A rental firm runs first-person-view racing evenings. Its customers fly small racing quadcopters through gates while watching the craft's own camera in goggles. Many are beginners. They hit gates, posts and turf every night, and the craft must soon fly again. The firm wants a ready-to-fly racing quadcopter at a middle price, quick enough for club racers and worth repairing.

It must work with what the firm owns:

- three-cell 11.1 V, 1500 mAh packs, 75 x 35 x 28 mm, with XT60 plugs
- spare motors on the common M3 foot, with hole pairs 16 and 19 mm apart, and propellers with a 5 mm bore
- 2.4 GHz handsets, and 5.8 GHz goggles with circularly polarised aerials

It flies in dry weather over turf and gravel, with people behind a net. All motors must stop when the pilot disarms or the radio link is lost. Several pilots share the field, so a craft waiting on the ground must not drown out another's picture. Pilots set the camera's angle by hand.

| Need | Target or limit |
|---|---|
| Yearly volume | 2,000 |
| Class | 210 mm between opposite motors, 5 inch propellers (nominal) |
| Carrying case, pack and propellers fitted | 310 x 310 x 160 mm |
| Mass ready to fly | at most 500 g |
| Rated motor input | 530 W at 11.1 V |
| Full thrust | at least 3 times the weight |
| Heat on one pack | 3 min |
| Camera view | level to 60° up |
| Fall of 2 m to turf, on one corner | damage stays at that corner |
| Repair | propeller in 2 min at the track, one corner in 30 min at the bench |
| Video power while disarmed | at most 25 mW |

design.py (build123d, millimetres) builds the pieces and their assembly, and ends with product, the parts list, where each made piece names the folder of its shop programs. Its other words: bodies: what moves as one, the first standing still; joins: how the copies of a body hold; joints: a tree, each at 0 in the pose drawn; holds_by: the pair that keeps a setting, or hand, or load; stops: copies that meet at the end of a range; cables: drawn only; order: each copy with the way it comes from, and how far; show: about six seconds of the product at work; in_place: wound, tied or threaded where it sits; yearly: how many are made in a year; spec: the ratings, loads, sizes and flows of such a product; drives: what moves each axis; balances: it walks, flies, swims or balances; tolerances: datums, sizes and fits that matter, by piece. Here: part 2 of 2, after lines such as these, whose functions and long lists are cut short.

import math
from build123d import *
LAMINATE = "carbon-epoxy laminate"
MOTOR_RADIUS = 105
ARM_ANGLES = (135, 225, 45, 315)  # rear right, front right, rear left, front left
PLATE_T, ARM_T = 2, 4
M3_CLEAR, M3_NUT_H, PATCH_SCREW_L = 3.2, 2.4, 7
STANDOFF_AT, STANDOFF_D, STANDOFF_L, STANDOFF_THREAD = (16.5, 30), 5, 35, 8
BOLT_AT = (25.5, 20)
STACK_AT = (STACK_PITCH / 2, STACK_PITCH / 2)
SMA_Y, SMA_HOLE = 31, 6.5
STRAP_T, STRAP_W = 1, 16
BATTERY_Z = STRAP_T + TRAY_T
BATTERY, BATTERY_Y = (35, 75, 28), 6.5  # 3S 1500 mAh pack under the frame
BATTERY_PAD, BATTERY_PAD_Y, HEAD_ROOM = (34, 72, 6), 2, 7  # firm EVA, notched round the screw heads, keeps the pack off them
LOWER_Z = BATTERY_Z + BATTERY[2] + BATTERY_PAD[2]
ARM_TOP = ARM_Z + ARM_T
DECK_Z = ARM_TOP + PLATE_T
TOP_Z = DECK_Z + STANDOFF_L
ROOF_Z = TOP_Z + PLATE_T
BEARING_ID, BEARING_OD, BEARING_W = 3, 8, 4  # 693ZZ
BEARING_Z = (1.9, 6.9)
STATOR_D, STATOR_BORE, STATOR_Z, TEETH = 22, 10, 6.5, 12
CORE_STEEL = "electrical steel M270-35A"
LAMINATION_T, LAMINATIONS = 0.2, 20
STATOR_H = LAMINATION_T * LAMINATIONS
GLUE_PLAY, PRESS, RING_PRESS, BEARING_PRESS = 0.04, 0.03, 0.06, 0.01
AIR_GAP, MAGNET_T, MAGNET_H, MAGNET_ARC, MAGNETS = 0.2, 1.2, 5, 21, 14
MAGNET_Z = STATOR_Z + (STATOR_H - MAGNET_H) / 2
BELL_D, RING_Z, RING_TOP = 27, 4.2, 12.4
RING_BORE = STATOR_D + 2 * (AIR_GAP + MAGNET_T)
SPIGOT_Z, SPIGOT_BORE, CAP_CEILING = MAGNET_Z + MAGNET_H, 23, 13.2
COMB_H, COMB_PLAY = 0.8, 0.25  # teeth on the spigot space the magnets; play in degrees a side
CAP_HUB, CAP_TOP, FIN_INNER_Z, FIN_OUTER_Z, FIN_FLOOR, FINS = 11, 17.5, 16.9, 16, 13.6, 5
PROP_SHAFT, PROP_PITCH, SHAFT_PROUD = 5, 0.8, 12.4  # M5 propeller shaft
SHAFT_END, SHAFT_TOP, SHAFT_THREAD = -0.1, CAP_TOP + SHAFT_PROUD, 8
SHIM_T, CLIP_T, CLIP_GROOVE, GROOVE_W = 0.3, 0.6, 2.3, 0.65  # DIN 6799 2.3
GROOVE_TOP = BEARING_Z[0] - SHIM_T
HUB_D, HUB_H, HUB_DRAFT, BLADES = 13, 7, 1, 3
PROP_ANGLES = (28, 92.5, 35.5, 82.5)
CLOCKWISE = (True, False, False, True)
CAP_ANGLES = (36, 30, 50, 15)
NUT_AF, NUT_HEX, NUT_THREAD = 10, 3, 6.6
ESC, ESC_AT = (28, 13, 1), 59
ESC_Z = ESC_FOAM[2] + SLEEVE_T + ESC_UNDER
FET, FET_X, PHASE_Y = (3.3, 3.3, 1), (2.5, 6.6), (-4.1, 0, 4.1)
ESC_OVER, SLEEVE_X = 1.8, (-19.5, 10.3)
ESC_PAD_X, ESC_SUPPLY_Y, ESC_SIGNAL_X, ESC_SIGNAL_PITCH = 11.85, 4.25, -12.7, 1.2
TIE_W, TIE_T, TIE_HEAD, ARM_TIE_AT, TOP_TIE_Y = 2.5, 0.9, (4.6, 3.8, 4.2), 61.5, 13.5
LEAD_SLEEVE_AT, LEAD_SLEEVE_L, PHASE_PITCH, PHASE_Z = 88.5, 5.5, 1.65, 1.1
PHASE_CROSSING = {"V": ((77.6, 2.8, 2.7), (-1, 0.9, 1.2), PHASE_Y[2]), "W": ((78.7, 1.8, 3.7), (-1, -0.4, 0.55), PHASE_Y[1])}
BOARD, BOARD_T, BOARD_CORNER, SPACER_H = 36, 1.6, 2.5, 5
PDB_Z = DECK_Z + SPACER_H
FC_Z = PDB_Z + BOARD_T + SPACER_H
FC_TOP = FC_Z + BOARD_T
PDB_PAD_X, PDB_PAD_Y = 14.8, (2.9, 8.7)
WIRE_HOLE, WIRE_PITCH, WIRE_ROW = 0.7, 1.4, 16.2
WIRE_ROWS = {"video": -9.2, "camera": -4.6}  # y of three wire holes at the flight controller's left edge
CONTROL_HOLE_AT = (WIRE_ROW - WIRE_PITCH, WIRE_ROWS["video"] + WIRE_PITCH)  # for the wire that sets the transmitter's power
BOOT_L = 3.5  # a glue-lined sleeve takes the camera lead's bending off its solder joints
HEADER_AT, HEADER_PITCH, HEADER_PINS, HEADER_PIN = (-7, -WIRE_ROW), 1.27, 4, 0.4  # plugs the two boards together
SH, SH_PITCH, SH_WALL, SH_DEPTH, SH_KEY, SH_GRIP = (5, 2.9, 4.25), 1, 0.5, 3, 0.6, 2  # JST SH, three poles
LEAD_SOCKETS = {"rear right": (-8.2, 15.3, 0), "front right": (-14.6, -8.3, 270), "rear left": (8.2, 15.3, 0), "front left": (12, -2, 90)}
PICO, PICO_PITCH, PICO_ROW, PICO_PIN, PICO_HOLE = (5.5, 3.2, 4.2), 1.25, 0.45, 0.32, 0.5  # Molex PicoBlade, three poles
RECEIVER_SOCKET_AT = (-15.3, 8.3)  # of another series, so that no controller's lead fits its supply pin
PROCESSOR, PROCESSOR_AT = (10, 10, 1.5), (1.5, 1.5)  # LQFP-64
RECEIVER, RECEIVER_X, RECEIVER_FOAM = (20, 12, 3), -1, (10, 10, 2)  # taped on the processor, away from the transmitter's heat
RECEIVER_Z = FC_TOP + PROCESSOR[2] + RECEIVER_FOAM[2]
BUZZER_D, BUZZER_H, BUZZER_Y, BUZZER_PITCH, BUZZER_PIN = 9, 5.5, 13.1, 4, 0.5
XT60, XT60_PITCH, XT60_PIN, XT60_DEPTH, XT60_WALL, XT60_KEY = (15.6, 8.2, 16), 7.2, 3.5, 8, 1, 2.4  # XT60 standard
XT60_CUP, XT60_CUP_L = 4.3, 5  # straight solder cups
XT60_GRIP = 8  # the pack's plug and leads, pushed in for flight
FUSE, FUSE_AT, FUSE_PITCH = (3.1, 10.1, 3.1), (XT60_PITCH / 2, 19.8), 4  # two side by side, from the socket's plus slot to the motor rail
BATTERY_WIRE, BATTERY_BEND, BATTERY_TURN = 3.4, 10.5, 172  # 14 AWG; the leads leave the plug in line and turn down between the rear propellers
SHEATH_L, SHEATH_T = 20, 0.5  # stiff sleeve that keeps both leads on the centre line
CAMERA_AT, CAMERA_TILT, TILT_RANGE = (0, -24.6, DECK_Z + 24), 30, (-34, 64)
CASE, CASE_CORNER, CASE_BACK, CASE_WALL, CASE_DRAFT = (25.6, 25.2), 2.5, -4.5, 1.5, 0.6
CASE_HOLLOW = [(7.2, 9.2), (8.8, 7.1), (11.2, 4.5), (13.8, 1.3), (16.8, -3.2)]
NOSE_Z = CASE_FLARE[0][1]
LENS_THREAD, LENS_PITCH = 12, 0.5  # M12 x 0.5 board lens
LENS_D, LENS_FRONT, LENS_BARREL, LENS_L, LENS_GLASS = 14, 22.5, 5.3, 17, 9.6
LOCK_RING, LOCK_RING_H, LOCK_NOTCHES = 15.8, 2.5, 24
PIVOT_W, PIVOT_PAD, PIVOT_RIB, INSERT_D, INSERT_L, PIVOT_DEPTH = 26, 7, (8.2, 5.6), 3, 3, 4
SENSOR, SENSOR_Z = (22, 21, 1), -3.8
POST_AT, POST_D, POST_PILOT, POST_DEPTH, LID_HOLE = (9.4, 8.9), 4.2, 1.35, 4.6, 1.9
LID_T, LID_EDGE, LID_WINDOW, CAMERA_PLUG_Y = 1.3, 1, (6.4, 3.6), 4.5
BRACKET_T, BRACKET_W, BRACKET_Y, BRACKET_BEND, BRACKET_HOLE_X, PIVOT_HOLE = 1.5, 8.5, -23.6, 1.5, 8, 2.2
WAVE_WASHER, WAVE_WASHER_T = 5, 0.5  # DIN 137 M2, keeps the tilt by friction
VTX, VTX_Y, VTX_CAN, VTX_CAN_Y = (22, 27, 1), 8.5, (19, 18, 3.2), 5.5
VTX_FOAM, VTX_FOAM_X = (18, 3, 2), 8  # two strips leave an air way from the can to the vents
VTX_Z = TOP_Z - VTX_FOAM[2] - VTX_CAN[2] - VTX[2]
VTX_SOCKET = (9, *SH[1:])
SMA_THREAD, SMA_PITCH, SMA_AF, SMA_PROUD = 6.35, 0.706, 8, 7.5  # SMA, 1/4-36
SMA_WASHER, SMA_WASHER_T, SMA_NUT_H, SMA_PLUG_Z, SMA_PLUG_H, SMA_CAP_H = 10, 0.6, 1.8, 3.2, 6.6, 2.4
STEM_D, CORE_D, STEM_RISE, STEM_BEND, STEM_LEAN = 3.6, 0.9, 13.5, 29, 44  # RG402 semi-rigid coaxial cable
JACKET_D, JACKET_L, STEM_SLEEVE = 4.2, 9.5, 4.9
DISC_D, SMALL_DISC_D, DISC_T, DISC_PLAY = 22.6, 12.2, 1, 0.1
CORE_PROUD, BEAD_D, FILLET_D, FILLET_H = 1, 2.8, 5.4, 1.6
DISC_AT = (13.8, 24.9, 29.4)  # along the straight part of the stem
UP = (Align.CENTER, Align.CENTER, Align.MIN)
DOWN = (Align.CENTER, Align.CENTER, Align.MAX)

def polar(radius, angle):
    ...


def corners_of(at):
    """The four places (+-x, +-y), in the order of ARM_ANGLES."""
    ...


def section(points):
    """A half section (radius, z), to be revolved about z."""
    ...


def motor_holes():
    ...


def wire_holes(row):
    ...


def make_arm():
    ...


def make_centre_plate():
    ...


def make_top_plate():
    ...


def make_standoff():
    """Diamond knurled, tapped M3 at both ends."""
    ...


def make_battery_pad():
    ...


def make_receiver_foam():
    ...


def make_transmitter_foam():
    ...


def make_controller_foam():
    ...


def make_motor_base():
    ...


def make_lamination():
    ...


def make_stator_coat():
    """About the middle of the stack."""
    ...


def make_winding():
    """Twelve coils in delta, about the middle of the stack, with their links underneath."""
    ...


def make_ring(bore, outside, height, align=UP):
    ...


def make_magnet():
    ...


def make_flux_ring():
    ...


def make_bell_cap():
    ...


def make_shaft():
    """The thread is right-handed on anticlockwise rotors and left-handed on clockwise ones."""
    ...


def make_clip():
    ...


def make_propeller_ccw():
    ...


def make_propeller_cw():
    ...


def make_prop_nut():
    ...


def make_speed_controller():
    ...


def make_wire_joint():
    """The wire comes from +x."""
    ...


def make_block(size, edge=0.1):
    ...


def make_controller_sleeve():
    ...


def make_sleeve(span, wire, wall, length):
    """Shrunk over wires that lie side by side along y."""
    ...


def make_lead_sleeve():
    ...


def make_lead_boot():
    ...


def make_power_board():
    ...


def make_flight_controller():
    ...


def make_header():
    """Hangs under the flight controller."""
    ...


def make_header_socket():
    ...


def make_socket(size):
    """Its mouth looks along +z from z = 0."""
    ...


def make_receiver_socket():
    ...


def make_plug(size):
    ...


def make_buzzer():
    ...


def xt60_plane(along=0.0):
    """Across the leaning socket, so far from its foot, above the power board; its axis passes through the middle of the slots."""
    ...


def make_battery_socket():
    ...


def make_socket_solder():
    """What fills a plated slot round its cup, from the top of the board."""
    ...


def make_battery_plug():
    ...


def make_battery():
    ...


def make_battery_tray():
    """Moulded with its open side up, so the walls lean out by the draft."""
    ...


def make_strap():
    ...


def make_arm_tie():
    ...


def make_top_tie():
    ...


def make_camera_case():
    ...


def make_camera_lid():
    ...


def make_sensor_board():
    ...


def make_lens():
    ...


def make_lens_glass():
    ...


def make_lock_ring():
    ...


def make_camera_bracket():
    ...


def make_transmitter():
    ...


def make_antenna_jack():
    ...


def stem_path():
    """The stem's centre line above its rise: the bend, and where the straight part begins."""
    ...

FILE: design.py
def make_stem():
    bend, straight = stem_path()
    with BuildPart() as stem:
        with BuildSketch(Plane.XY.offset(STEM_RISE)) as cable:
            Circle(STEM_D / 2)
        sweep(path=bend)
        extrude(cable.sketch, amount=SMA_PROUD - STEM_RISE)
        with Locations(straight):
            Cylinder(STEM_D / 2, DISC_AT[2], align=UP)
            Cylinder(CORE_D / 2, DISC_AT[2] + DISC_T + CORE_PROUD, align=UP)
    return stem.part


def make_stem_sleeve():
    bend, straight = stem_path()
    with BuildPart() as sleeve:
        with BuildSketch(Plane.XY.offset(STEM_RISE)) as tube:
            Circle(STEM_SLEEVE / 2)
            Circle(STEM_D / 2, mode=Mode.SUBTRACT)
        sweep(path=bend)
        extrude(tube.sketch, amount=SMA_PLUG_Z + SMA_PLUG_H + SMA_CAP_H - STEM_RISE)
        with BuildSketch(straight):
            Circle(JACKET_D / 2)
            Circle(STEM_D / 2, mode=Mode.SUBTRACT)
        extrude(amount=JACKET_L)
    return sleeve.part


def make_antenna_plug():
    hexagon = make_nut(SMA_THREAD, SMA_AF, SMA_PLUG_H)
    with BuildPart() as plug:
        add(hexagon)
        with Locations((0, 0, SMA_PROUD - SMA_PLUG_Z)):
            Cylinder(SMA_THREAD / 2 + 0.3, SMA_PLUG_Z + SMA_PLUG_H + SMA_CAP_H - SMA_PROUD, align=UP)
        Cylinder(STEM_D / 2, SMA_PLUG_H + SMA_CAP_H, align=UP, mode=Mode.SUBTRACT)
    return plug.part


def make_solder_bead():
    with BuildPart() as bead:
        Sphere(BEAD_D / 2)
        split(bisect_by=Plane.XY)
        Cylinder(CORE_D / 2, CORE_PROUD, align=UP, mode=Mode.SUBTRACT)
    return bead.part


def make_solder_fillet():
    with BuildPart() as fillet_ring:
        revolve(section([(STEM_D / 2, 0), (FILLET_D / 2, 0), (FILLET_D / 2 - 0.15, FILLET_H / 2), (STEM_D / 2 + 0.2, FILLET_H), (STEM_D / 2, FILLET_H)]), Axis.Z)
    return fillet_ring.part


def make_feed_disc():
    return make_ring(CORE_D + DISC_PLAY, DISC_D, DISC_T)


def make_ground_disc():
    return make_ring(STEM_D + DISC_PLAY, DISC_D, DISC_T)


def make_choke_disc():
    return make_ring(STEM_D + DISC_PLAY, SMALL_DISC_D, DISC_T)


# ================================================================ standard parts
def make_nut(thread, flats, height, collar=0.0):
    corner = flats / math.sqrt(3) + 0.01
    with BuildPart() as nut:
        revolve(section([(thread / 2, 0), (flats / 2 - 0.01, 0), (corner, 0.3), (corner, height - 0.3), (flats / 2 - 0.01, height), (thread / 2, height)]), Axis.Z)
        with BuildSketch():
            RegularPolygon(flats / 2, 6, major_radius=False)
        extrude(amount=height, mode=Mode.INTERSECT)
        if collar:
            revolve(section([(thread / 2, height), (flats / 2 - 0.15, height), (flats / 2 - 0.55, height + collar), (thread / 2, height + collar)]), Axis.Z)
    return nut.part


def make_screw(thread, length, head=5.7, height=1.65, key=2.0, tip=0.36):
    """A round-headed screw; as it stands, ISO 7380 M3."""
    crown = (key * 0.6, height)
    with BuildPart() as screw:
        with BuildSketch(Plane.XZ):
            with BuildLine():
                Polyline(crown, (0, height), (0, -length), (thread / 2 - min(tip, 0.4 * thread), -length), (thread / 2, tip - length), (thread / 2, 0), (head / 2, 0), (head / 2, 0.25))
                RadiusArc((head / 2, 0.25), crown, -0.6 * head)
            make_face()
        revolve(axis=Axis.Z)
        with BuildSketch(Plane.XY.offset(height)):
            RegularPolygon(key / 2, 6, major_radius=False)
        extrude(amount=-0.6 * height, mode=Mode.SUBTRACT)
    return screw.part


# ================================================================ places
ARMS = [Location((0, 0, ARM_TOP), (0, 0, a)) for a in ARM_ANGLES]
MOTORS = [arm * Pos(MOTOR_RADIUS, 0) for arm in ARMS]
BELLS = [Location(motor.position, (0, 0, a)) for motor, a in zip(MOTORS, CAP_ANGLES)]
PROPS = [Location(motor.position + Vector(0, 0, CAP_TOP), (0, 0, a)) for motor, a in zip(MOTORS, PROP_ANGLES)]
CONTROLLERS = [arm * Pos(ESC_AT, 0, ESC_Z) for arm in ARMS]
CAMERA = Location(CAMERA_AT, (90 - CAMERA_TILT, 0, 0))
ANTENNA = Pos(0, SMA_Y, ROOF_Z)
PDB_TOP = Pos(0, 0, PDB_Z + BOARD_T)
SOCKET, PLUG = (PDB_TOP * xt60_plane(along).location for along in (0, XT60[2]))
LEAD_MOUTHS = {name: Location((x, y, FC_TOP + SH[2]), (0, 0, turn)) for name, (x, y, turn) in LEAD_SOCKETS.items()}
RECEIVER_MOUTH = Location((*RECEIVER_SOCKET_AT, FC_TOP + PICO[2]), (0, 0, 90))
VTX_MOUTH = Location((0, VTX_Y + VTX[1] / 2, VTX_Z + VTX[2] + VTX_SOCKET[1] / 2), (-90, 0, 0))
ESC_JOINTS = [*(Location((-ESC_PAD_X, side * ESC_SUPPLY_Y, ESC[2]), (0, 0, 180)) for side in (-1, 1)), *(Pos(ESC_PAD_X, y, ESC[2]) for y in PHASE_Y)]
PDB_JOINTS = [PDB_TOP * Rot(0, 0, turn) * Pos(PDB_PAD_X, side * y) for turn in (0, 180) for side in (-1, 1) for y in PDB_PAD_Y]
BALANCE_PLUG, BALANCE_AT = (12.4, 4, 7.5), (-12.5, 52, BATTERY_Z + 3)  # JST XH, four poles
FLIP = Rot(180, 0, 0)


def lead_bend(angle):
    """On the battery leads' way, so far round their bend from the plug; z runs along them."""
    return PLUG * Pos(0, BATTERY_BEND, XT60_GRIP + XT60_CUP_L) * Rot(-angle, 0, 0) * Pos(0, -BATTERY_BEND)


def handed(places, clockwise):
    return [place for place, turns in zip(places, CLOCKWISE) if turns == clockwise]


def at_corners(at, z):
    return [Pos(x, y, z) for x, y in corners_of(at)]


if __name__ == "__main__":
    arm, centre_plate, standoff = make_arm(), make_centre_plate(), make_standoff()
    base, lamination, winding, magnet = make_motor_base(), make_lamination(), make_winding(), make_magnet()
    flux_ring, cap, shaft, clip, prop_nut = make_flux_ring(), make_bell_cap(), make_shaft(), make_clip(), make_prop_nut()
    outer_ring, inner_ring, shim = make_ring(4.6, BEARING_OD, BEARING_W), make_ring(BEARING_ID, 4.5, BEARING_W), make_ring(3.1, 4.4, SHIM_T)
    propeller_cw, propeller_ccw = make_propeller_cw(), make_propeller_ccw()
    controller, fet, wire_joint, sleeve = make_speed_controller(), make_block(FET), make_wire_joint(), make_controller_sleeve()
    foam, coat, arm_tie, lead_sleeve = make_controller_foam(), make_stator_coat(), make_arm_tie(), make_lead_sleeve()
    lead_socket, lead_plug, vtx_foam, solder_fillet, socket_solder = make_socket(SH), make_plug(SH), make_transmitter_foam(), make_solder_fillet(), make_socket_solder()
    m3x7, m3x8, m3x14, m3x25 = (make_screw(3, length) for length in (PATCH_SCREW_L, 8, 14, 25))
    pivot_screw, lid_screw = make_screw(2, 5, 4, 1.6, 1.4, 0.24), make_screw(1.7, 7, 3.2, 1.4, 1.1, 1.36)
    spacer, lock_nut, plain_nut, insert = make_nut(3, 5.5, SPACER_H), make_nut(3, 5.5, M3_NUT_H, 1.6), make_nut(3, 5.5, M3_NUT_H), make_ring(2, INSERT_D, INSERT_L, DOWN)
    wave_washer, foot_spacer, fuse = make_ring(PIVOT_HOLE, WAVE_WASHER, WAVE_WASHER_T), make_nut(3, 5.5, SPACER_H - M3_NUT_H), make_block(FUSE)
    pivots = [CAMERA * Rot(0, side * 90, 0) for side in (-1, 1)]
    straight = ANTENNA * stem_path()[1].location
    assembly = Compound(children=[
        *[Pos(0, 0, z) * centre_plate for z in (LOWER_Z, ARM_TOP)],  # Centre plate
        *[place * (Pos(0, 0, -ARM_T) if clockwise else FLIP) * arm for place, clockwise in zip(ARMS, CLOCKWISE)],  # Arm
        Pos(0, 0, TOP_Z) * make_top_plate(),  # Top plate-1
        *[place * standoff for place in at_corners(STANDOFF_AT, DECK_Z)],  # Standoff
        *[place * m3x8 for place in at_corners(STANDOFF_AT, ROOF_Z)],  # Top screw
        *[place * FLIP * m3x14 for place in at_corners(STANDOFF_AT, LOWER_Z)],  # Standoff screw
        *[place * m3x14 for place in at_corners(BOLT_AT, DECK_Z)],  # Arm bolt
        *[place * FLIP * lock_nut for place in at_corners(BOLT_AT, LOWER_Z)],  # Arm nut
        *[motor * base for motor in MOTORS],  # Motor base
        *[motor * Pos(x, y, -ARM_T) * FLIP * m3x7 for motor in MOTORS for x, y in motor_holes()],  # Motor screw
        *[motor * Pos(0, 0, STATOR_Z + k * LAMINATION_T) * lamination for motor in MOTORS for k in range(LAMINATIONS)],  # Lamination
        *[motor * Pos(0, 0, STATOR_Z + STATOR_H / 2) * coat for motor in MOTORS],  # Stator coat
        *[motor * Pos(0, 0, STATOR_Z + STATOR_H / 2) * winding for motor in MOTORS],  # Stator winding
        *[motor * Pos(0, 0, z) * outer_ring for motor in MOTORS for z in BEARING_Z],  # Bearing outer ring
        *[motor * Pos(0, 0, z) * inner_ring for motor in MOTORS for z in BEARING_Z],  # Bearing inner ring
        *[bell * cap for bell in BELLS],  # Bell cap
        *[bell * flux_ring for bell in BELLS],  # Flux ring
        *[bell * Rot(0, 0, COMB_PLAY + k * 360 / MAGNETS) * Pos(0, 0, MAGNET_Z) * magnet for bell in BELLS for k in range(MAGNETS)],  # Rotor magnet
        *[bell * shaft for bell in handed(BELLS, True)],  # Shaft CW
        *[bell * shaft for bell in handed(BELLS, False)],  # Shaft CCW
        *[motor * Pos(0, 0, GROOVE_TOP) * shim for motor in MOTORS],  # Shaft shim
        *[motor * Pos(0, 0, GROOVE_TOP - CLIP_T) * clip for motor in MOTORS],  # Shaft clip
        *[place * propeller_cw for place in handed(PROPS, True)],  # Propeller CW
        *[place * propeller_ccw for place in handed(PROPS, False)],  # Propeller CCW
        *[place * Pos(0, 0, HUB_H) * prop_nut for place in handed(PROPS, True)],  # Prop nut CW
        *[place * Pos(0, 0, HUB_H) * prop_nut for place in handed(PROPS, False)],  # Prop nut CCW
        *[place * Pos(LEAD_SLEEVE_AT, 0, PHASE_Z) * lead_sleeve for place in ARMS],  # Lead sleeve
        *[place * controller for place in CONTROLLERS],  # Speed controller
        *[place * Pos(x, y, ESC[2]) * fet for place in CONTROLLERS for x in FET_X for y in PHASE_Y],  # MOSFET
        *[place * pad * wire_joint for place in CONTROLLERS for pad in ESC_JOINTS],  # Controller joint
        *[place * sleeve for place in CONTROLLERS],  # Controller sleeve
        *[place * Pos(ESC_AT - 2, 0) * foam for place in ARMS],  # Controller foam
        *[place * Pos(ARM_TIE_AT, 0) * arm_tie for place in ARMS],  # Arm tie
        *[place * FLIP * m3x25 for place in at_corners(STACK_AT, LOWER_Z)],  # Stack screw
        *[place * plain_nut for place in at_corners(STACK_AT, DECK_Z)],  # Clamp nut
        *[place * foot_spacer for place in at_corners(STACK_AT, DECK_Z + M3_NUT_H)],  # Foot spacer
        *[place * spacer for place in at_corners(STACK_AT, PDB_Z + BOARD_T)],  # Stack spacer
        *[place * plain_nut for place in at_corners(STACK_AT, FC_Z + BOARD_T)],  # Stack nut
        Pos(0, 0, PDB_Z) * make_power_board(),  # Power board-1
        SOCKET * make_battery_socket(),  # Battery socket-1
        *[PDB_TOP * Pos(side * XT60_PITCH / 2, 0) * socket_solder for side in (-1, 1)],  # Socket solder
        *[place * wire_joint for place in PDB_JOINTS],  # Supply joint
        PDB_TOP * Pos(HEADER_AT) * make_header_socket(),  # Header socket-1
        *[PDB_TOP * Pos(FUSE_AT[0] + side * FUSE_PITCH / 2, FUSE_AT[1]) * fuse for side in (-1, 1)],  # Motor fuse
        Pos(0, 0, FC_Z) * make_flight_controller(),  # Flight controller-1
        Pos(*HEADER_AT, FC_Z) * make_header(),  # Pin header-1
        *[place * lead_socket for place in LEAD_MOUTHS.values()],  # Lead socket
        *[place * lead_plug for place in LEAD_MOUTHS.values()],  # Lead plug
        RECEIVER_MOUTH * make_receiver_socket(),  # Receiver socket-1
        RECEIVER_MOUTH * make_plug(PICO),  # Receiver plug-1
        Location((WIRE_ROW, WIRE_ROWS["camera"], FC_TOP + BOOT_L / 2), (0, 90, 0)) * make_lead_boot(),  # Camera lead sleeve-1
        Pos(0, BUZZER_Y, FC_TOP) * make_buzzer(),  # Buzzer-1
        Pos(*PROCESSOR_AT, FC_TOP) * make_block(PROCESSOR),  # Processor-1
        Pos(*PROCESSOR_AT, FC_TOP + PROCESSOR[2]) * make_receiver_foam(),  # Receiver foam-1
        Pos(RECEIVER_X, PROCESSOR_AT[1], RECEIVER_Z) * make_block(RECEIVER, 1),  # Receiver-1
        Pos(0, BRACKET_Y, DECK_Z) * make_camera_bracket(),  # Camera bracket-1
        *[Pos(side * BRACKET_HOLE_X, BRACKET_Y, DECK_Z + BRACKET_T) * m3x7 for side in (-1, 1)],  # Bracket screw
        *[Pos(side * BRACKET_HOLE_X, BRACKET_Y, ARM_TOP) * FLIP * plain_nut for side in (-1, 1)],  # Bracket nut
        CAMERA * make_camera_case(),  # Camera case-1
        CAMERA * make_camera_lid(),  # Camera lid-1
        CAMERA * make_sensor_board(),  # Sensor board-1
        CAMERA * make_lens(),  # Lens-1
        CAMERA * make_lens_glass(),  # Lens glass-1
        CAMERA * Pos(0, 0, NOSE_Z) * make_lock_ring(),  # Lock ring-1
        *[CAMERA * place * FLIP * lid_screw for place in at_corners(POST_AT, CASE_BACK - LID_T)],  # Lid screw
        *[pivot * Pos(0, 0, PIVOT_W / 2) * insert for pivot in pivots],  # Pivot insert
        *[pivot * Pos(0, 0, PIVOT_W / 2 + BRACKET_T) * wave_washer for pivot in pivots],  # Pivot washer
        *[pivot * Pos(0, 0, PIVOT_W / 2 + BRACKET_T + WAVE_WASHER_T) * pivot_screw for pivot in pivots],  # Pivot screw
        Pos(0, 0, VTX_Z) * make_transmitter(),  # Video transmitter-1
        VTX_MOUTH * make_socket(VTX_SOCKET),  # Transmitter connector-1
        VTX_MOUTH * make_plug(VTX_SOCKET),  # Transmitter plug-1
        *[Location((side * VTX_FOAM_X, VTX_CAN_Y, TOP_Z - VTX_FOAM[2]), (0, 0, 90)) * vtx_foam for side in (-1, 1)],  # Transmitter foam
        Location((0, TOP_TIE_Y, ROOF_Z), (0, 0, 90)) * make_top_tie(),  # Top tie-1
        ANTENNA * make_antenna_jack(),  # Antenna jack-1
        ANTENNA * make_ring(SMA_HOLE, SMA_WASHER, SMA_WASHER_T),  # Jack washer-1
        ANTENNA * Location((0, 0, SMA_WASHER_T), (0, 0, 30)) * make_nut(SMA_THREAD, SMA_AF, SMA_NUT_H),  # Jack nut-1
        ANTENNA * Location((0, 0, SMA_PLUG_Z), (0, 0, 30)) * make_antenna_plug(),  # Antenna plug-1
        ANTENNA * make_stem(),  # Antenna stem-1
        ANTENNA * make_stem_sleeve(),  # Stem sleeve-1
        straight * Pos(0, 0, DISC_AT[0]) * make_choke_disc(),  # Choke disc-1
        straight * Pos(0, 0, DISC_AT[1]) * make_ground_disc(),  # Ground disc-1
        straight * Pos(0, 0, DISC_AT[2]) * make_feed_disc(),  # Feed disc-1
        straight * Pos(0, 0, DISC_AT[2] + DISC_T) * make_solder_bead(),  # Solder bead-1
        *[straight * face * solder_fillet for z in DISC_AT[:2] for face in (Pos(0, 0, z) * FLIP, Pos(0, 0, z + DISC_T))],  # Solder fillet
        Pos(0, 0, LOWER_Z - BATTERY_PAD[2]) * make_battery_pad(),  # Battery pad-1
        Pos(0, BATTERY_Y, BATTERY_Z) * make_battery(),  # Battery-1
        Pos(0, BATTERY_Y, STRAP_T) * make_battery_tray(),  # Battery tray-1
        Rot(0, 0, 90) * make_strap(),  # Battery strap-1
        PLUG * make_battery_plug(),  # Battery plug-1
        lead_bend(BATTERY_TURN) * Pos(0, 0, SHEATH_L / 2) * Rot(0, 90, 0) * Rot(90, 0, 0) * make_sleeve(BATTERY_WIRE, BATTERY_WIRE + 0.1, SHEATH_T, SHEATH_L),  # Lead sheath-1
        Pos(BALANCE_AT) * make_block(BALANCE_PLUG, 0.4),  # Balance plug-1
    ])


# ================================================================ wiring
RED, BLACK, WHITE, YELLOW = "#e0392b silicone", "black silicone", "white silicone", "#e3c530 silicone"
PHASE_WIRE, SUPPLY_WIRE, SIGNAL_WIRE, PIGTAIL = 1.6, 2.2, 0.8, 1.4  # 20, 18 and 28 AWG; 1.37 micro-coax
UPWARD, DOWNWARD = (0, 0, 1), (0, 0, -1)


def stop(at, heading, place=Location(), body="frame"):
    """A point on a cable's way, with its direction there."""
    point = (place * Pos(at)).position
    way = ((place * Pos(Vector(at) + Vector(heading))).position - point).normalized()
    return [body, [round(v, 2) for v in point], [round(v, 3) for v in way]]


def cable(name, d, finish, *through):
    return {"name": name, "d": d, "finish": finish, "through": list(through)}


def phase_wires(n):
    arm, motor, wires = ARMS[n], MOTORS[n], []
    for k, (phase, pad) in enumerate(zip("UVW", PHASE_Y), -1):
        way = [stop((-7.3, k * PHASE_PITCH, 5), (-1, 0, -1.3), motor), stop((-13.4, k * PHASE_PITCH, PHASE_Z), (-1, 0, 0), motor),
               stop((LEAD_SLEEVE_AT - 3.5, k * PHASE_PITCH, PHASE_Z), (-1, 0, 0), arm)]
        if CLOCKWISE[n] and phase in PHASE_CROSSING:
            at, heading, pad = PHASE_CROSSING[phase]
            way.append(stop(at, heading, arm))
        wires.append(cable(f"motor {n + 1} phase {phase}", PHASE_WIRE, BLACK, *way,
                           *(stop((ESC_AT + x, pad, ESC_Z + ESC[2] + 0.8), (-1, 0, 0), arm) for x in (ESC[0] / 2 + 0.5, ESC_PAD_X))))
    return wires


def supply_wires(n):
    sx, sy = corners_of((1, 1))[n]
    pad_z, wires = PDB_Z + BOARD_T + SUPPLY_WIRE / 2, []
    ways = {True: [((26.5, 16, DECK_Z + 5.5), (-0.3, -1, 0.2)), ((22.5, 6.5, pad_z), (-0.7, -0.8, 0)), ((PDB_PAD_X, PDB_PAD_Y[0], pad_z), (-1, -0.15, 0))],
            False: [((21.6, 22, DECK_Z + 4.7), (-0.05, -1, 0.3)), ((20.8, 14.2, pad_z), (-0.25, -1, 0.05)), ((PDB_PAD_X, PDB_PAD_Y[1], pad_z), (-1, -0.4, 0))]}
    for side, colour, pole in ((-1, RED, "plus"), (1, BLACK, "minus")):
        start = [stop((x, side * ESC_SUPPLY_Y, ESC[2] + ESC_OVER - SUPPLY_WIRE / 2), (-1, 0, 0), CONTROLLERS[n]) for x in (-ESC[0] / 2, SLEEVE_X[0])]
        way = [stop((sx * x, sy * y, z), (sx * dx, sy * dy, dz)) for (x, y, z), (dx, dy, dz) in ways[side * sx * sy < 0]]
        wires.append(cable(f"controller {n + 1} supply {pole}", SUPPLY_WIRE, colour, *start, *way))
    return wires


def abreast(at, heading, across):
    """A point on the way of one wire of a lead, so far to the left of its middle."""
    return stop(Vector(at) + Vector(-heading[1], heading[0]).normalized() * across, heading)


def signal_wires(n):
    mouth = list(LEAD_MOUTHS.values())[n]
    sx, sy = corners_of((1, 1))[n]
    if sy > 0:
        way = [((sx * 22, 24.5, DECK_Z + 10), (-sx * 0.6, -0.25, 1)), ((sx * 12, 19.5, FC_TOP + 10), (-sx, -0.9, 0.25))]
    elif sx < 0:
        way = [((-24.5, -19.5, DECK_Z + 11), (0, 0.8, 1)), ((-20, -10, FC_TOP + 10), (1, 0.6, 0.3))]
    else:
        way = [((24, -18, DECK_Z + 9), (-0.05, 1, 0.55)), ((22.5, -5, FC_TOP + 4), (-0.3, 0.8, 1)), ((16, -2, FC_TOP + 10), (-1, 0, 0.1))]
    wires = []
    for k, (name, colour) in enumerate((("ground", BLACK), ("telemetry", RED), ("signal", WHITE)), -1):
        start = [stop((at, k * ESC_SIGNAL_PITCH, ESC[2] + SIGNAL_WIRE / 2), (-1, 0, 0), CONTROLLERS[n]) for at in (ESC_SIGNAL_X, SLEEVE_X[0])]
        wires.append(cable(f"controller {n + 1} {name}", SIGNAL_WIRE, colour, *start, *(abreast(at, heading, -k * SH_PITCH) for at, heading in way),
                           stop((k * SH_PITCH, 0, SH_GRIP), DOWNWARD, mouth)))
    return wires

def avionics_wires():
    wires, end, middle = [], RECEIVER_X - RECEIVER[0] / 2, PROCESSOR_AT[1]
    for k, (colour, name) in enumerate(((YELLOW, "video"), (RED, "supply"), (BLACK, "ground")), -1):
        across = k * SH_PITCH
        wires.append(cable(f"camera {name}", SIGNAL_WIRE, colour, stop((across, CAMERA_PLUG_Y, SENSOR_Z - 3.2), DOWNWARD, CAMERA, "camera"),
                           abreast((0, -4, FC_TOP + 10), (0, 1, 0), -across), abreast((5.5, 3, FC_TOP + 10.5), (1, 0, 0.1), -across),  # a slack loop for the tilt
                           abreast((13, -2.5, FC_TOP + 12.5), (0.8, -0.8, 0), -across),
                           *(stop((*wire_holes("camera")[k + 1], FC_TOP + z), DOWNWARD) for z in (BOOT_L, 0))))
    lands = zip((WHITE, YELLOW, RED, BLACK), ("control", "video", "supply", "ground"), (CONTROL_HOLE_AT, *wire_holes("video")))
    for k, (colour, name, hole) in enumerate(lands, -2):
        across = k * SH_PITCH
        wires.append(cable(f"transmitter {name}", SIGNAL_WIRE, colour, stop((across, 0, SH_GRIP), UPWARD, VTX_MOUTH),
                           stop((across + 1, 27.3, VTX_Z - 0.5), (0.2, 0, -1)), abreast((5, 22.5, VTX_Z - 3.5), (0.8, -1, 0), across),
                           abreast((17.5, 8, FC_TOP + 11), (0.3, -1, -0.1), across), abreast((18.5, -5, FC_TOP + 12.5), (-0.1, -1, -0.1), across),
                           stop((*hole, FC_TOP), DOWNWARD)))
    for k, (colour, name) in enumerate(((WHITE, "serial"), (RED, "supply"), (BLACK, "ground")), -1):
        wires.append(cable(f"receiver {name}", SIGNAL_WIRE, colour, stop((end + 2, middle + 2 + k * SH_PITCH, RECEIVER_Z + RECEIVER[2]), UPWARD),
                           stop((end - 1.2, middle + 4.4 + k * SH_PITCH, FC_TOP + 11), (-1, 0.75, 0)), stop((k * PICO_PITCH, 0, SH_GRIP), DOWNWARD, RECEIVER_MOUTH)))
    # A stiff quarter wave, 31 long, in the open right side: half way between the plates, and too short to reach a propeller
    wires.append(cable("receiver aerial", 0.8, "grey plastic", stop((end, middle - 3, RECEIVER_Z + RECEIVER[2] / 2), (-1, 0, 0.1)),
                       stop((-21, middle - 2, FC_TOP + 7), (-1, 0.4, 0.1)), stop((-26, 7, FC_TOP + 7), (0, 1, 0)), stop((-26, 17, FC_TOP + 7), (0, 1, 0))))
    wires.append(cable("antenna pigtail", PIGTAIL, "#b98a5e plastic", stop((-2.8, SMA_Y, TOP_Z - 4.5), (-1, 0, 0)),
                       stop((-8.5, SMA_Y - 5.5, VTX_Z + 1), (0, -1, -0.2)), stop((-8.5, VTX_Y + VTX[1] / 2, VTX_Z + VTX[2] / 2), (0, -1, 0))))
    return wires


def battery_wires():
    back, lead_z, sheath = BATTERY_Y + BATTERY[1] / 2, BATTERY_Z + 21, lead_bend(BATTERY_TURN)
    wires = [cable(f"battery {pole}", BATTERY_WIRE, colour,
                   *(stop((side * apart / 2, 0, 0), UPWARD, lead_bend(angle))
                     for angle, apart in ((0, XT60_PITCH), (BATTERY_TURN / 2, (XT60_PITCH + BATTERY_WIRE) / 2), (BATTERY_TURN, BATTERY_WIRE))),
                   stop((side * BATTERY_WIRE / 2, 0, SHEATH_L), UPWARD, sheath), stop((side * BATTERY_WIRE / 2, back + BATTERY_BEND, lead_z + BATTERY_BEND), DOWNWARD),
                   stop((side * BATTERY_WIRE / 2, back, lead_z), (0, -1, 0))) for side, colour, pole in ((1, RED, "plus"), (-1, BLACK, "minus"))]
    x, y, z = BALANCE_AT
    return wires + [cable("balance lead", 2, WHITE, stop((x, back, lead_z - 1), (0, 1, 0)), stop((x, y, z + BALANCE_PLUG[2]), DOWNWARD))]


# ================================================================ bodies, joins and order
ROTORS = ("rear right rotor", "front right rotor", "rear left rotor", "front left rotor")
ABOVE, BELOW = [0, 0, 1], [0, 0, -1]
LENS_WAY = list(Plane(CAMERA).z_dir)
LID_WAY = [-v for v in LENS_WAY]
STEM_WAY = list(stem_path()[1].z_dir)


def copies(name, n=0, each=4):
    """The copies of a piece that belong to corner n, or the first few."""
    return [f"{name}-{n * each + k + 1}" for k in range(each)]


def one(name, n):
    return f"{name}-{n + 1}"


def of_hand(name, n):
    return f"{name} {'CW' if CLOCKWISE[n] else 'CCW'}-{CLOCKWISE[:n + 1].count(CLOCKWISE[n])}"


def put(what, way, travel=40):
    return {"put": [what] if isinstance(what, str) else what, "from": way, "travel": travel}


def outward(n, sign=1):
    return [*polar(sign, ARM_ANGLES[n]), 0]


def rotor_body(n):
    return [*(one(name, n) for name in ("Bell cap", "Flux ring", "Shaft shim", "Shaft clip")), *(of_hand(name, n) for name in ("Shaft", "Propeller", "Prop nut")),
            *copies("Rotor magnet", n, MAGNETS), *copies("Bearing inner ring", n, 2)]


def corner_joins(n):
    base, ring, board, sleeve = (one(name, n) for name in ("Motor base", "Flux ring", "Speed controller", "Controller sleeve"))
    sheets, coat = copies("Lamination", n, LAMINATIONS), one("Stator coat", n)
    return [*([sheet, base, "glue"] for sheet in sheets), *([lower, upper, "glue"] for lower, upper in zip(sheets, sheets[1:])),
            [coat, sheets[-1], "glue"], [one("Stator winding", n), coat, "tie"],  # the coat is fused on, and the winding fixed with resin
            *([outer, base, "press"] for outer in copies("Bearing outer ring", n, 2)),
            *([inner, of_hand("Shaft", n), "press"] for inner in copies("Bearing inner ring", n, 2)),  # a close sliding fit between step and clip
            [of_hand("Shaft", n), one("Bell cap", n), "press"], [one("Shaft clip", n), of_hand("Shaft", n), "snap"],
            [ring, one("Bell cap", n), "press"],  # goes on with retaining compound
            *([magnet, ring, "glue"] for magnet in copies("Rotor magnet", n, MAGNETS)),
            *([part, board, "solder"] for part in [*copies("MOSFET", n, 6), *copies("Controller joint", n, len(ESC_JOINTS))]),
            [sleeve, board, "crimp"],  # shrunk on with hot air
            [one("Controller foam", n), sleeve, "glue"], [one("Controller foam", n), one("Arm", n), "glue"],  # self-adhesive on both faces
            [one("Arm tie", n), one("Arm", n), "tie"], [one("Arm tie", n), sleeve, "tie"]]


def corner_steps(n):
    """A motor and a speed controller, built aside, and the arm that takes them."""
    (outer_low, outer_high), (inner_low, inner_high) = copies("Bearing outer ring", n, 2), copies("Bearing inner ring", n, 2)
    clip_way = [2.4 * v for v in outward(n, -1)]
    # The finished bell is balanced to G6.3 with a dab of putty inside its ring
    bell = [{"put": [one("Bell cap", n)]}, put(of_hand("Shaft", n), BELOW), put(one("Flux ring", n), BELOW), put(copies("Rotor magnet", n, MAGNETS), BELOW)]
    first, *sheets = copies("Lamination", n, LAMINATIONS)  # stacked on a keyed mandrel, and baked into one core
    stator = [{"put": [first]}, *(put(sheet, ABOVE, 15) for sheet in sheets),
              {"put": [one("Stator coat", n)], "in_place": "poured"}, {"put": [one("Stator winding", n)], "in_place": "wound"}]
    motor = [{"put": [one("Motor base", n)]}, put(f"@stator {n + 1}", ABOVE, 15), put([outer_low, inner_low], BELOW, 15), put([outer_high, inner_high], ABOVE, 15),
             put(f"@bell {n + 1}", ABOVE), put(one("Shaft shim", n), BELOW, 10), {"put": [one("Shaft clip", n)], "path": [clip_way, [0, 0, -10]]}]
    controller = [{"put": [one("Speed controller", n)]}, put(copies("MOSFET", n, 6), ABOVE, 10),
                  put(copies("Controller joint", n, len(ESC_JOINTS)), ABOVE, 10), put(one("Controller sleeve", n), outward(n, -1))]
    arm = [{"put": [one("Arm", n)]}, put(f"@motor {n + 1}", ABOVE), put(copies("Motor screw", n), BELOW, 15), put(one("Lead sleeve", n), outward(n, -1), 20),
           put(one("Controller foam", n), ABOVE, 10), put(f"@controller {n + 1}", ABOVE, 15), {"put": [one("Arm tie", n)], "in_place": "tied"}]
    return [{"group": f"{name} {n + 1}", "steps": steps} for name, steps in (("bell", bell), ("stator", stator), ("motor", motor), ("controller", controller), ("arm", arm))]


def thread(male, d, pitch, start, end, **more):
    return {"male": male, "d": d, "pitch": pitch, "from": [0, 0, start], "to": [0, 0, end], **more}


def made(folder, material, finish, **more):
    return {"folder": folder, "material": material, "finish": finish, **more}


def bought(name, material, finish, grams, **more):
    return {"bought": name, "material": material, "finish": finish, "grams": grams, **more}


def black_screw(name):
    return {"bought": name, "finish": "blackened steel"}


CARBON, BLACK_ANODISED, PROP_RED, NYLON = "#2b2c2e plastic", "#151517 anodised aluminium", "#ff4a30 plastic", "#e6e2d6 plastic"
IVORY, SOLDER = "#e8e2c8 plastic", "solder Sn99 Cu1"
BEARING, COAX = "ball bearing 693ZZ 3 x 8 x 4", "RG402 semi-rigid coaxial lead with SMA plug"
LENS, TRANSMITTER = "board lens 2.8 mm M12 x 0.5", "video transmitter 5.8 GHz 40 channels 25 to 600 mW, with SmartAudio control, 7 to 24 V"
PATCH_SCREW = bought("button-head socket screw M3 x 7, class 10.9, with thread-lock patch", "alloy steel 42CrMo4", "blackened steel", 0.6,
                     threads=[thread(True, 3, 0.5, 0, -PATCH_SCREW_L)])
SHAFT_M5 = thread(True, PROP_SHAFT, PROP_PITCH, SHAFT_TOP - SHAFT_THREAD, SHAFT_TOP)
FC_PARTS = ["Processor-1", "Buzzer-1", "Receiver socket-1", *copies("Lead socket", 0, len(LEAD_SOCKETS))]
NUT_M5, LEFT_HAND = thread(False, PROP_SHAFT, PROP_PITCH, 0, NUT_THREAD), {"left": True}  # cut left-handed; added to the threads of the clockwise shaft and nut

product = {
    "name": "210 mm FPV racing quadcopter",
    "yearly": 2000,
    "pieces": {
        "Arm": made("arm", LAMINATE, CARBON),
        "Centre plate": made("centre_plate", LAMINATE, CARBON),
        "Top plate": made("top_plate", LAMINATE, CARBON),
        "Standoff": made("standoff", "aluminium 6061-T6", "#c42a26 anodised aluminium"),
        "Motor base": made("motor_base", "aluminium 6061-T6", BLACK_ANODISED),
        "Lamination": made("lamination", CORE_STEEL, "steel"),
        "Bell cap": made("bell_cap", "aluminium 7075-T6", BLACK_ANODISED),
        "Flux ring": made("flux_ring", "steel C45", "blackened steel"),
        "Shaft CW": made("shaft_cw", "stainless steel 420", "stainless steel", threads=[SHAFT_M5 | LEFT_HAND]),
        "Shaft CCW": made("shaft_ccw", "stainless steel 420", "stainless steel", threads=[SHAFT_M5]),
        "Propeller CW": made("propeller_cw", "PC", PROP_RED),
        "Propeller CCW": made("propeller_ccw", "PC", PROP_RED),
        "Prop nut CW": made("prop_nut_cw", "aluminium 6061-T6", BLACK_ANODISED, threads=[NUT_M5 | LEFT_HAND]),
        "Prop nut CCW": made("prop_nut_ccw", "aluminium 6061-T6", "aluminium", threads=[NUT_M5]),
        "Speed controller": made("speed_controller", "FR4", "black plastic"),
        "Controller foam": made("controller_foam", "foam", "black foam"),
        "Power board": made("power_board", "FR4", "black plastic"),
        "Flight controller": made("flight_controller", "FR4", "black plastic"),
        "Camera bracket": made("camera_bracket", "structural steel S355", "blackened steel"),
        "Camera case": made("camera_case", "ABS", "black plastic", threads=[thread(False, LENS_THREAD, LENS_PITCH, CASE_HOLLOW[0][1], NOSE_Z)]),
        "Camera lid": made("camera_lid", "ABS", "black plastic"),
        "Feed disc": made("feed_disc", "FR4", "black plastic"),
        "Ground disc": made("ground_disc", "FR4", "black plastic"),
        "Choke disc": made("choke_disc", "FR4", "black plastic"),
        "Battery pad": made("battery_pad", "foam", "black foam"),
        "Battery tray": made("battery_tray", "PC", "black plastic"),
        "Receiver foam": made("receiver_foam", "foam", "black foam"),
        "Transmitter foam": made("transmitter_foam", "foam", "black foam"),
        "Top screw": black_screw("ISO7380 M3x8"),  # goes in with a drop of thread lock
        "Standoff screw": black_screw("ISO7380 M3x14"),  # goes in with a drop of thread lock
        "Arm bolt": black_screw("ISO7380 M3x14"),
        "Motor screw": PATCH_SCREW,
        "Stack screw": black_screw("ISO7380 M3x25"),
        "Bracket screw": PATCH_SCREW,
        "Pivot screw": black_screw("ISO7045 M2x5"),
        "Lid screw": black_screw("TAPPING 1.7x7"),
        "Arm nut": {"bought": "ISO10511 M3"},
        "Bracket nut": {"bought": "ISO4032 M3"},
        "Clamp nut": {"bought": "ISO4032 M3"},  # class 8; clamps the arm's inner end, so that no nylon thread carries a crash
        "Pivot insert": {"bought": "INSERT M2x3"},
        "Pivot washer": {"bought": "DIN137 M2", "finish": "blackened steel"},
        "Shaft clip": {"bought": "DIN6799 2.3"},
        "Stack spacer": bought("nylon hexagon spacer M3 x 5", "PA6", NYLON, 0.1, threads=[thread(False, 3, 0.5, 0, SPACER_H)]),
        "Foot spacer": bought("nylon hexagon spacer M3 x 5, cut to 2.6", "PA6", NYLON, 0.05, threads=[thread(False, 3, 0.5, 0, SPACER_H - M3_NUT_H)]),
        "Stack nut": bought("nylon hexagon nut M3", "PA6", NYLON, 0.06, threads=[thread(False, 3, 0.5, 0, M3_NUT_H)]),
        "Shaft shim": bought("brass shim 3.1 x 4.4 x 0.3", "brass", "brass", 0.02),
        "Bearing outer ring": bought(BEARING, "bearing steel 100Cr6", "steel", 0.6),  # with balls, cage and shields
        "Bearing inner ring": bought(BEARING, "bearing steel 100Cr6", "steel", 0.2),
        "Stator coat": bought("epoxy resin for slot insulation, class F", "resin", "#2f7d55 plastic", 0.15),
        "Stator winding": bought("enamelled copper wire, class 200, three-phase motor winding for 2300 rpm/V, 11.1 V 12 A, 20 A for 10 s", "copper", "copper", 2.6),
        "Rotor magnet": bought("arc magnet N45SH 4.4 x 5 x 1.2", "neodymium", "nickel", 0.2),
        "Lead sleeve": bought("heat-shrink sleeve 4 mm", "polyolefin", "black plastic", 0.03, flexible=True),
        "Camera lead sleeve": bought("glue-lined heat-shrink sleeve 3 mm", "polyolefin", "black plastic", 0.02, flexible=True),
        "MOSFET": bought("N-channel MOSFET CSD17577Q3A 30 V 35 A", "epoxy", "black plastic", 0.03),  # the six that show through the sleeve; their twins sit on the board's underside
        "Controller joint": bought(SOLDER, "tin", "tin", 0.07),
        "Supply joint": bought(SOLDER, "tin", "tin", 0.07),
        "Socket solder": bought(SOLDER, "tin", "tin", 0.1),
        "Motor fuse": bought("surface-mount fuse 30 A, 10.1 x 3.1 x 3.1", "glass", "white plastic", 0.25),
        "Pin header": bought("pin header 1 x 4, pitch 1.27, 1 A", "PA6", "black plastic", 0.05),
        "Header socket": bought("header socket 1 x 4, pitch 1.27, 3.4 high, 1 A", "PA6", "black plastic", 0.06),
        "Lead socket": bought("JST SH socket BM03B-SRSS-TB, 3 poles", "PA6", IVORY, 0.06),
        "Lead plug": bought("JST SH plug SHR-03V-S, 3 poles", "PA6", IVORY, 0.03),
        "Receiver socket": bought("Molex PicoBlade socket 53047-0310, 3 poles", "PA6", IVORY, 0.08),
        "Receiver plug": bought("Molex PicoBlade plug 51021-0300, 3 poles", "PA6", IVORY, 0.04),
        "Processor": bought("microcontroller STM32F405RGT6", "epoxy", "black plastic", 0.35),
        "Controller sleeve": bought("clear heat-shrink sleeve 17 mm flat", "PVC", "clear", 0.25, flexible=True),
        "Arm tie": bought("cable tie 2.5 x 100", "PA6", "black plastic", 0.2, flexible=True),
        "Top tie": bought("cable tie 2.5 x 150", "PA6", "black plastic", 0.3, flexible=True),
        "Sensor board": bought("CMOS camera board 700 TVL PAL 5 V 0.4 W", "FR4", "#1c2a20 plastic", 2.5),
        "Lens": bought(LENS, "ABS", "black plastic", 3, threads=[thread(True, LENS_THREAD, LENS_PITCH, LENS_FRONT - LENS_L, LENS_FRONT - LENS_BARREL)]),
        "Lens glass": bought(LENS, "glass", "clear", 0.2),
        "Lock ring": bought("lens lock ring M12 x 0.5", "ABS", "black plastic", 0.2, threads=[thread(False, LENS_THREAD, LENS_PITCH, 0, LOCK_RING_H)]),
        "Video transmitter": bought(TRANSMITTER, "FR4", "#4a4e62 plastic", 6.5),
        "Transmitter connector": bought(TRANSMITTER, "PA6", IVORY, 0.3),
        "Transmitter plug": bought("JST SH plug SHR-07V-S, 7 poles", "PA6", IVORY, 0.06),
        "Receiver": bought("radio receiver 2.4 GHz 10 channels, serial, 5 V", "FR4", "black plastic", 1.5),
        "Buzzer": bought("active buzzer 5 V 9 x 5.5", "PBT", "black plastic", 0.8),
        "Antenna jack": bought("SMA bulkhead jack with pigtail", "brass", "gold", 3, threads=[thread(True, SMA_THREAD, SMA_PITCH, -PLATE_T, SMA_PROUD)]),
        "Jack washer": bought("SMA washer 6.5 x 10", "brass", "gold", 0.2),
        "Jack nut": bought("SMA nut 1/4-36", "brass", "gold", 0.35, threads=[thread(False, SMA_THREAD, SMA_PITCH, 0, SMA_NUT_H)]),
        "Antenna plug": bought(COAX, "brass", "gold", 2, threads=[thread(False, SMA_THREAD, SMA_PITCH, 0, SMA_PROUD - SMA_PLUG_Z)]),
        "Antenna stem": bought(COAX, "copper", "tin", 2.8),
        "Stem sleeve": bought(COAX, "polyolefin", "black plastic", 0.3),
        "Solder bead": bought(SOLDER, "tin", "tin", 0.04),
        "Solder fillet": bought(SOLDER, "tin", "tin", 0.08),
        "Battery socket": bought("XT60 connector, male, straight, 60 A continuous, 120 A for 10 s", "PA6", "#f0b428 plastic", 3.3),
        "Battery plug": bought("XT60 plug, female, 60 A continuous, 120 A for 10 s", "PA6", "black plastic", 3.5),
        "Battery": bought("lithium polymer battery pack 3S 11.1 V 1500 mAh 45C, 90C for 10 s", "LiPo", "#23262e plastic", 128),  # no protection chip: the buzzer warns of low voltage
        "Lead sheath": bought("thick-wall heat-shrink sleeve 8 mm", "polyolefin", "black plastic", 0.3, flexible=True),
        "Balance plug": bought("JST XH balance plug, 4 poles", "PA6", "white plastic", 0.4),
        "Battery strap": bought("hook-and-loop battery strap 16 x 200", "fabric", "black fabric", 3, flexible=True),
    },
    "tolerances": {"Bell cap": {"features": [{"at": [(RING_BORE + RING_PRESS) / 2, 0, (SPIGOT_Z + RING_TOP) / 2], "size": "h7"}]},
                   "Flux ring": {"features": [{"at": [RING_BORE / 2, 0, (SPIGOT_Z + RING_TOP) / 2], "size": "H7"}]}},
    "bodies": {
        "frame": ["Centre plate-1"],
        **{name: rotor_body(n) for n, name in enumerate(ROTORS)},
        "camera": ["Camera case-1", "Camera lid-1", "Sensor board-1", "Lens-1", "Lens glass-1", "Lock ring-1", *copies("Lid screw"),
                   *copies("Pivot insert", 0, 2), *copies("Pivot washer", 0, 2), *copies("Pivot screw", 0, 2)],
    },
    "joins": [
        *(join for n in range(4) for join in corner_joins(n)),
        *([insert, "Camera case-1", "press"] for insert in copies("Pivot insert", 0, 2)),  # knurled, and melted in with a hot tip
        ["Lens glass-1", "Lens-1", "glue"],  # the front element of the bought lens
        ["Battery socket-1", "Power board-1", "solder"],
        *([solder, other, "solder"] for solder in copies("Socket solder", 0, 2) for other in ("Battery socket-1", "Power board-1")),
        *([part, "Power board-1", "solder"] for part in ["Header socket-1", *copies("Motor fuse", 0, 2), *copies("Supply joint", 0, len(PDB_JOINTS))]),
        *([part, "Flight controller-1", "solder"] for part in FC_PARTS + ["Pin header-1"]),
        *([one("Lead plug", n), one("Lead socket", n), "press"] for n in range(len(LEAD_SOCKETS))),  # friction lock, pulled out by hand
        ["Receiver plug-1", "Receiver socket-1", "press"], ["Transmitter plug-1", "Transmitter connector-1", "press"], ["Camera lead sleeve-1", "Flight controller-1", "glue"],
        ["Battery plug-1", "Battery socket-1", "press"],  # held by its sprung contacts, and pulled out by hand
        *([strip, other, "glue"] for strip in copies("Transmitter foam", 0, 2) for other in ("Video transmitter-1", "Top plate-1")),  # self-adhesive
        ["Receiver foam-1", "Processor-1", "glue"], ["Receiver foam-1", "Receiver-1", "glue"],
        ["Top tie-1", "Top plate-1", "tie"], ["Top tie-1", "Video transmitter-1", "tie"],
        *([f"{disc} disc-1", "Antenna stem-1", "solder"] for disc in ("Choke", "Ground", "Feed")),
        *([solder, "Antenna stem-1", "solder"] for solder in ["Solder bead-1", *copies("Solder fillet")]),
        ["Battery pad-1", "Centre plate-1", "glue"],
        ["Battery strap-1", "Centre plate-1", "tie"], ["Battery strap-1", "Battery-1", "tie"], ["Battery strap-1", "Battery tray-1", "tie"],  # the strap opens by its hook-and-loop lap
    ],
    "joints": [
        *({"name": name, "type": "hinge", "on": "frame", "moves": name, "at": list(motor.position), "axis": ABOVE} for name, motor in zip(ROTORS, MOTORS)),
        {"name": "camera tilt", "type": "hinge", "on": "frame", "moves": "camera", "at": list(CAMERA_AT), "axis": [-1, 0, 0], "range": list(TILT_RANGE),
         "holds_by": ["Pivot washer-1", "Camera bracket-1"]},
    ],
    "stops": [{"joint": "camera tilt", "at": TILT_RANGE[0], "between": ["Camera lid-1", "Flight controller-1"]},
              {"joint": "camera tilt", "at": TILT_RANGE[1], "between": ["Camera case-1", "Top plate-1"]}],
    # Direct drive, 4.15 mN m per ampere: 12 A rated, 20 A peak; 2300 rpm/V x 11.1 V = 25,500 rpm without load.
    "drives": [{"joint": name, "by": [one("Stator winding", n), copies("Rotor magnet", n, MAGNETS)[0]], "rated": 0.05, "peak": 0.083, "speed": 153000, "brake": False}
               for n, name in enumerate(ROTORS)],
    "balances": True,
    # Rails
    #   11.1 V, 80 A  battery, by the XT60 pair and 14 AWG leads, to the power board: 48 A with the motors at their rating, 80 A for the seconds of a punch,
    #                 of 67 A and 135 A that the pack gives; 440 uF and a suppressor at the inlet; the plug is the only isolator, and two 30 A fuses side by side follow the socket
    #   11.1 V, 20 A  power board to each speed controller, 18 AWG; 132 uF on each
    #   11.1 V, 1.5 A resettable fuse on the power board, to both regulators and, by the pin header, to the flight controller's low-voltage alarm
    #   5 V, 1 A      step-down converter on the power board, by the pin header to the flight controller, camera and buzzer
    #   4.6 V, 0.3 A  from the 5 V rail or from USB, each by its own diode, to the flight controller's logic and the receiver
    #   9 V, 0.4 A    low-drop regulator on the power board, by the pin header to the transmitter, which sends 25 mW until the motors are armed
    #   3.3 V         regulators on the flight controller and on each speed controller
    # Loads and inputs
    #   motors 1 to 4   three half bridges on the arm's controller, three 20 AWG phase wires, two of them crossed on the clockwise motors; rotor position from the idle phase, no encoder or brake
    #   controllers     timer outputs of the flight controller, three-wire signal leads that plug into it, to each processor's interrupt pin P0.5
    #   camera          display chip, then transmitter, pigtail and antenna; three-wire leads that plug into camera and transmitter
    #   transmitter     a fourth wire in its lead, from the processor's UART4 on PA0, sets channel and power
    #   receiver        serial input of the flight controller, by a plugged lead; disarming or loss of signal stops all four motors
    #   buzzer          on the flight controller, switched by a transistor
    "cables": [*(wire for n in range(4) for wire in phase_wires(n) + supply_wires(n) + signal_wires(n)), *avionics_wires(), *battery_wires()],
    "order": [
        *(group for n in range(4) for group in corner_steps(n)),
        {"group": "deck", "steps": [{"put": ["Centre plate-2"]}, put("Camera bracket-1", ABOVE), put(copies("Bracket screw", 0, 2), ABOVE), put(copies("Bracket nut", 0, 2), BELOW, 10)]},
        {"group": "power", "steps": [{"put": ["Power board-1"]}, put(["Header socket-1", *copies("Motor fuse", 0, 2)], ABOVE, 10), put(copies("Socket solder", 0, 2), ABOVE, 10),
                                     put("Battery socket-1", list(Plane(SOCKET).z_dir), 15)]},
        {"group": "control", "steps": [{"put": ["Flight controller-1"]}, put(FC_PARTS, ABOVE, 10), put("Pin header-1", BELOW, 10),
                                       put("Camera lead sleeve-1", ABOVE, 10), put("Receiver foam-1", ABOVE, 10), put("Receiver-1", ABOVE, 10)]},
        {"group": "camera", "steps": [
            {"put": ["Camera case-1"]}, put("Pivot insert-1", [-1, 0, 0], 10), put("Pivot insert-2", [1, 0, 0], 10), put("Sensor board-1", LID_WAY, 15),
            put("Camera lid-1", LID_WAY, 15), put(copies("Lid screw"), LID_WAY, 15), put("Lock ring-1", LENS_WAY, 10), put(["Lens-1", "Lens glass-1"], LENS_WAY, 25)]},
        {"group": "roof", "steps": [
            {"put": ["Top plate-1"]}, put("Antenna jack-1", BELOW, 15), put("Jack washer-1", ABOVE, 15), put("Jack nut-1", ABOVE, 15),
            put(copies("Transmitter foam", 0, 2), BELOW, 10), put(["Video transmitter-1", "Transmitter connector-1"], BELOW, 15),
            {"put": ["Top tie-1"], "in_place": "tied"}, {"put": ["Transmitter plug-1"], "path": [[0, SH_DEPTH + 0.5, 0], [0, 0, -15]]}]},
        {"group": "antenna", "steps": [
            {"put": ["Antenna stem-1", "Antenna plug-1", "Stem sleeve-1"]},
            *(put(part, STEM_WAY, 25) for part in ("Solder fillet-1", "Choke disc-1", "Solder fillet-2", "Solder fillet-3", "Ground disc-1", "Solder fillet-4",
                                                   "Feed disc-1", "Solder bead-1"))]},
        {"put": ["Centre plate-1"]},
        *(put(f"@arm {n + 1}", ABOVE) for n in range(4)),
        put("@deck", ABOVE), put(copies("Arm bolt"), ABOVE), put(copies("Arm nut"), BELOW, 10),
        put(copies("Stack screw"), BELOW), put(copies("Clamp nut"), ABOVE), put(copies("Foot spacer"), ABOVE), put("@power", ABOVE),
        put(copies("Supply joint", 0, len(PDB_JOINTS)), ABOVE, 10), put(copies("Stack spacer"), ABOVE),
        put("@control", ABOVE), put(copies("Stack nut"), ABOVE), put([*copies("Lead plug", 0, len(LEAD_SOCKETS)), "Receiver plug-1"], ABOVE, 10),
        put("@camera", [0, -1, 0]), *(put(one(name, n), [side, 0, 0], 10) for name in ("Pivot washer", "Pivot screw") for n, side in enumerate((-1, 1))),
        put(copies("Standoff"), ABOVE), put(copies("Standoff screw"), BELOW), put("@roof", ABOVE), put(copies("Top screw"), ABOVE, 15),
        put("@antenna", ABOVE, 15),
        put([of_hand("Propeller", n) for n in range(4)], ABOVE, 20), put([of_hand("Prop nut", n) for n in range(4)], ABOVE, 15),
        put("Battery pad-1", BELOW, 10), put("Battery-1", BELOW), put("Battery tray-1", BELOW), {"put": ["Battery strap-1"], "in_place": "threaded"}, put("Balance plug-1", [0, 1, 0], 20),
        put("Lead sheath-1", [0, 1, 0], 20), put("Battery plug-1", list(Plane(PLUG).z_dir), 10),
    ],
    "show": [
        {"move": {"camera tilt": -CAMERA_TILT}, "seconds": 0.6},
        {"move": {"camera tilt": 25}, "seconds": 0.9},
        {"move": {"camera tilt": 0}, "seconds": 0.5},
        *({"move": {name: turns * (-360 if clockwise else 360) for name, clockwise in zip(ROTORS, CLOCKWISE)}, "seconds": seconds, "steady": True}
          for turns, seconds in ((1, 1.2), (7, 3))),
    ],
    "spec": {"grams": 442, "volts": 11.1, "watts": 530, "mates": [["Motor base-1", "holes 16"]],  # grams count the laminate at 1.1 g/cm³; at 1.55 the craft comes to 464
             "loads": [{"on": one("Motor base", n), "newtons": 5.4, "way": ABOVE} for n in range(4)]},
}
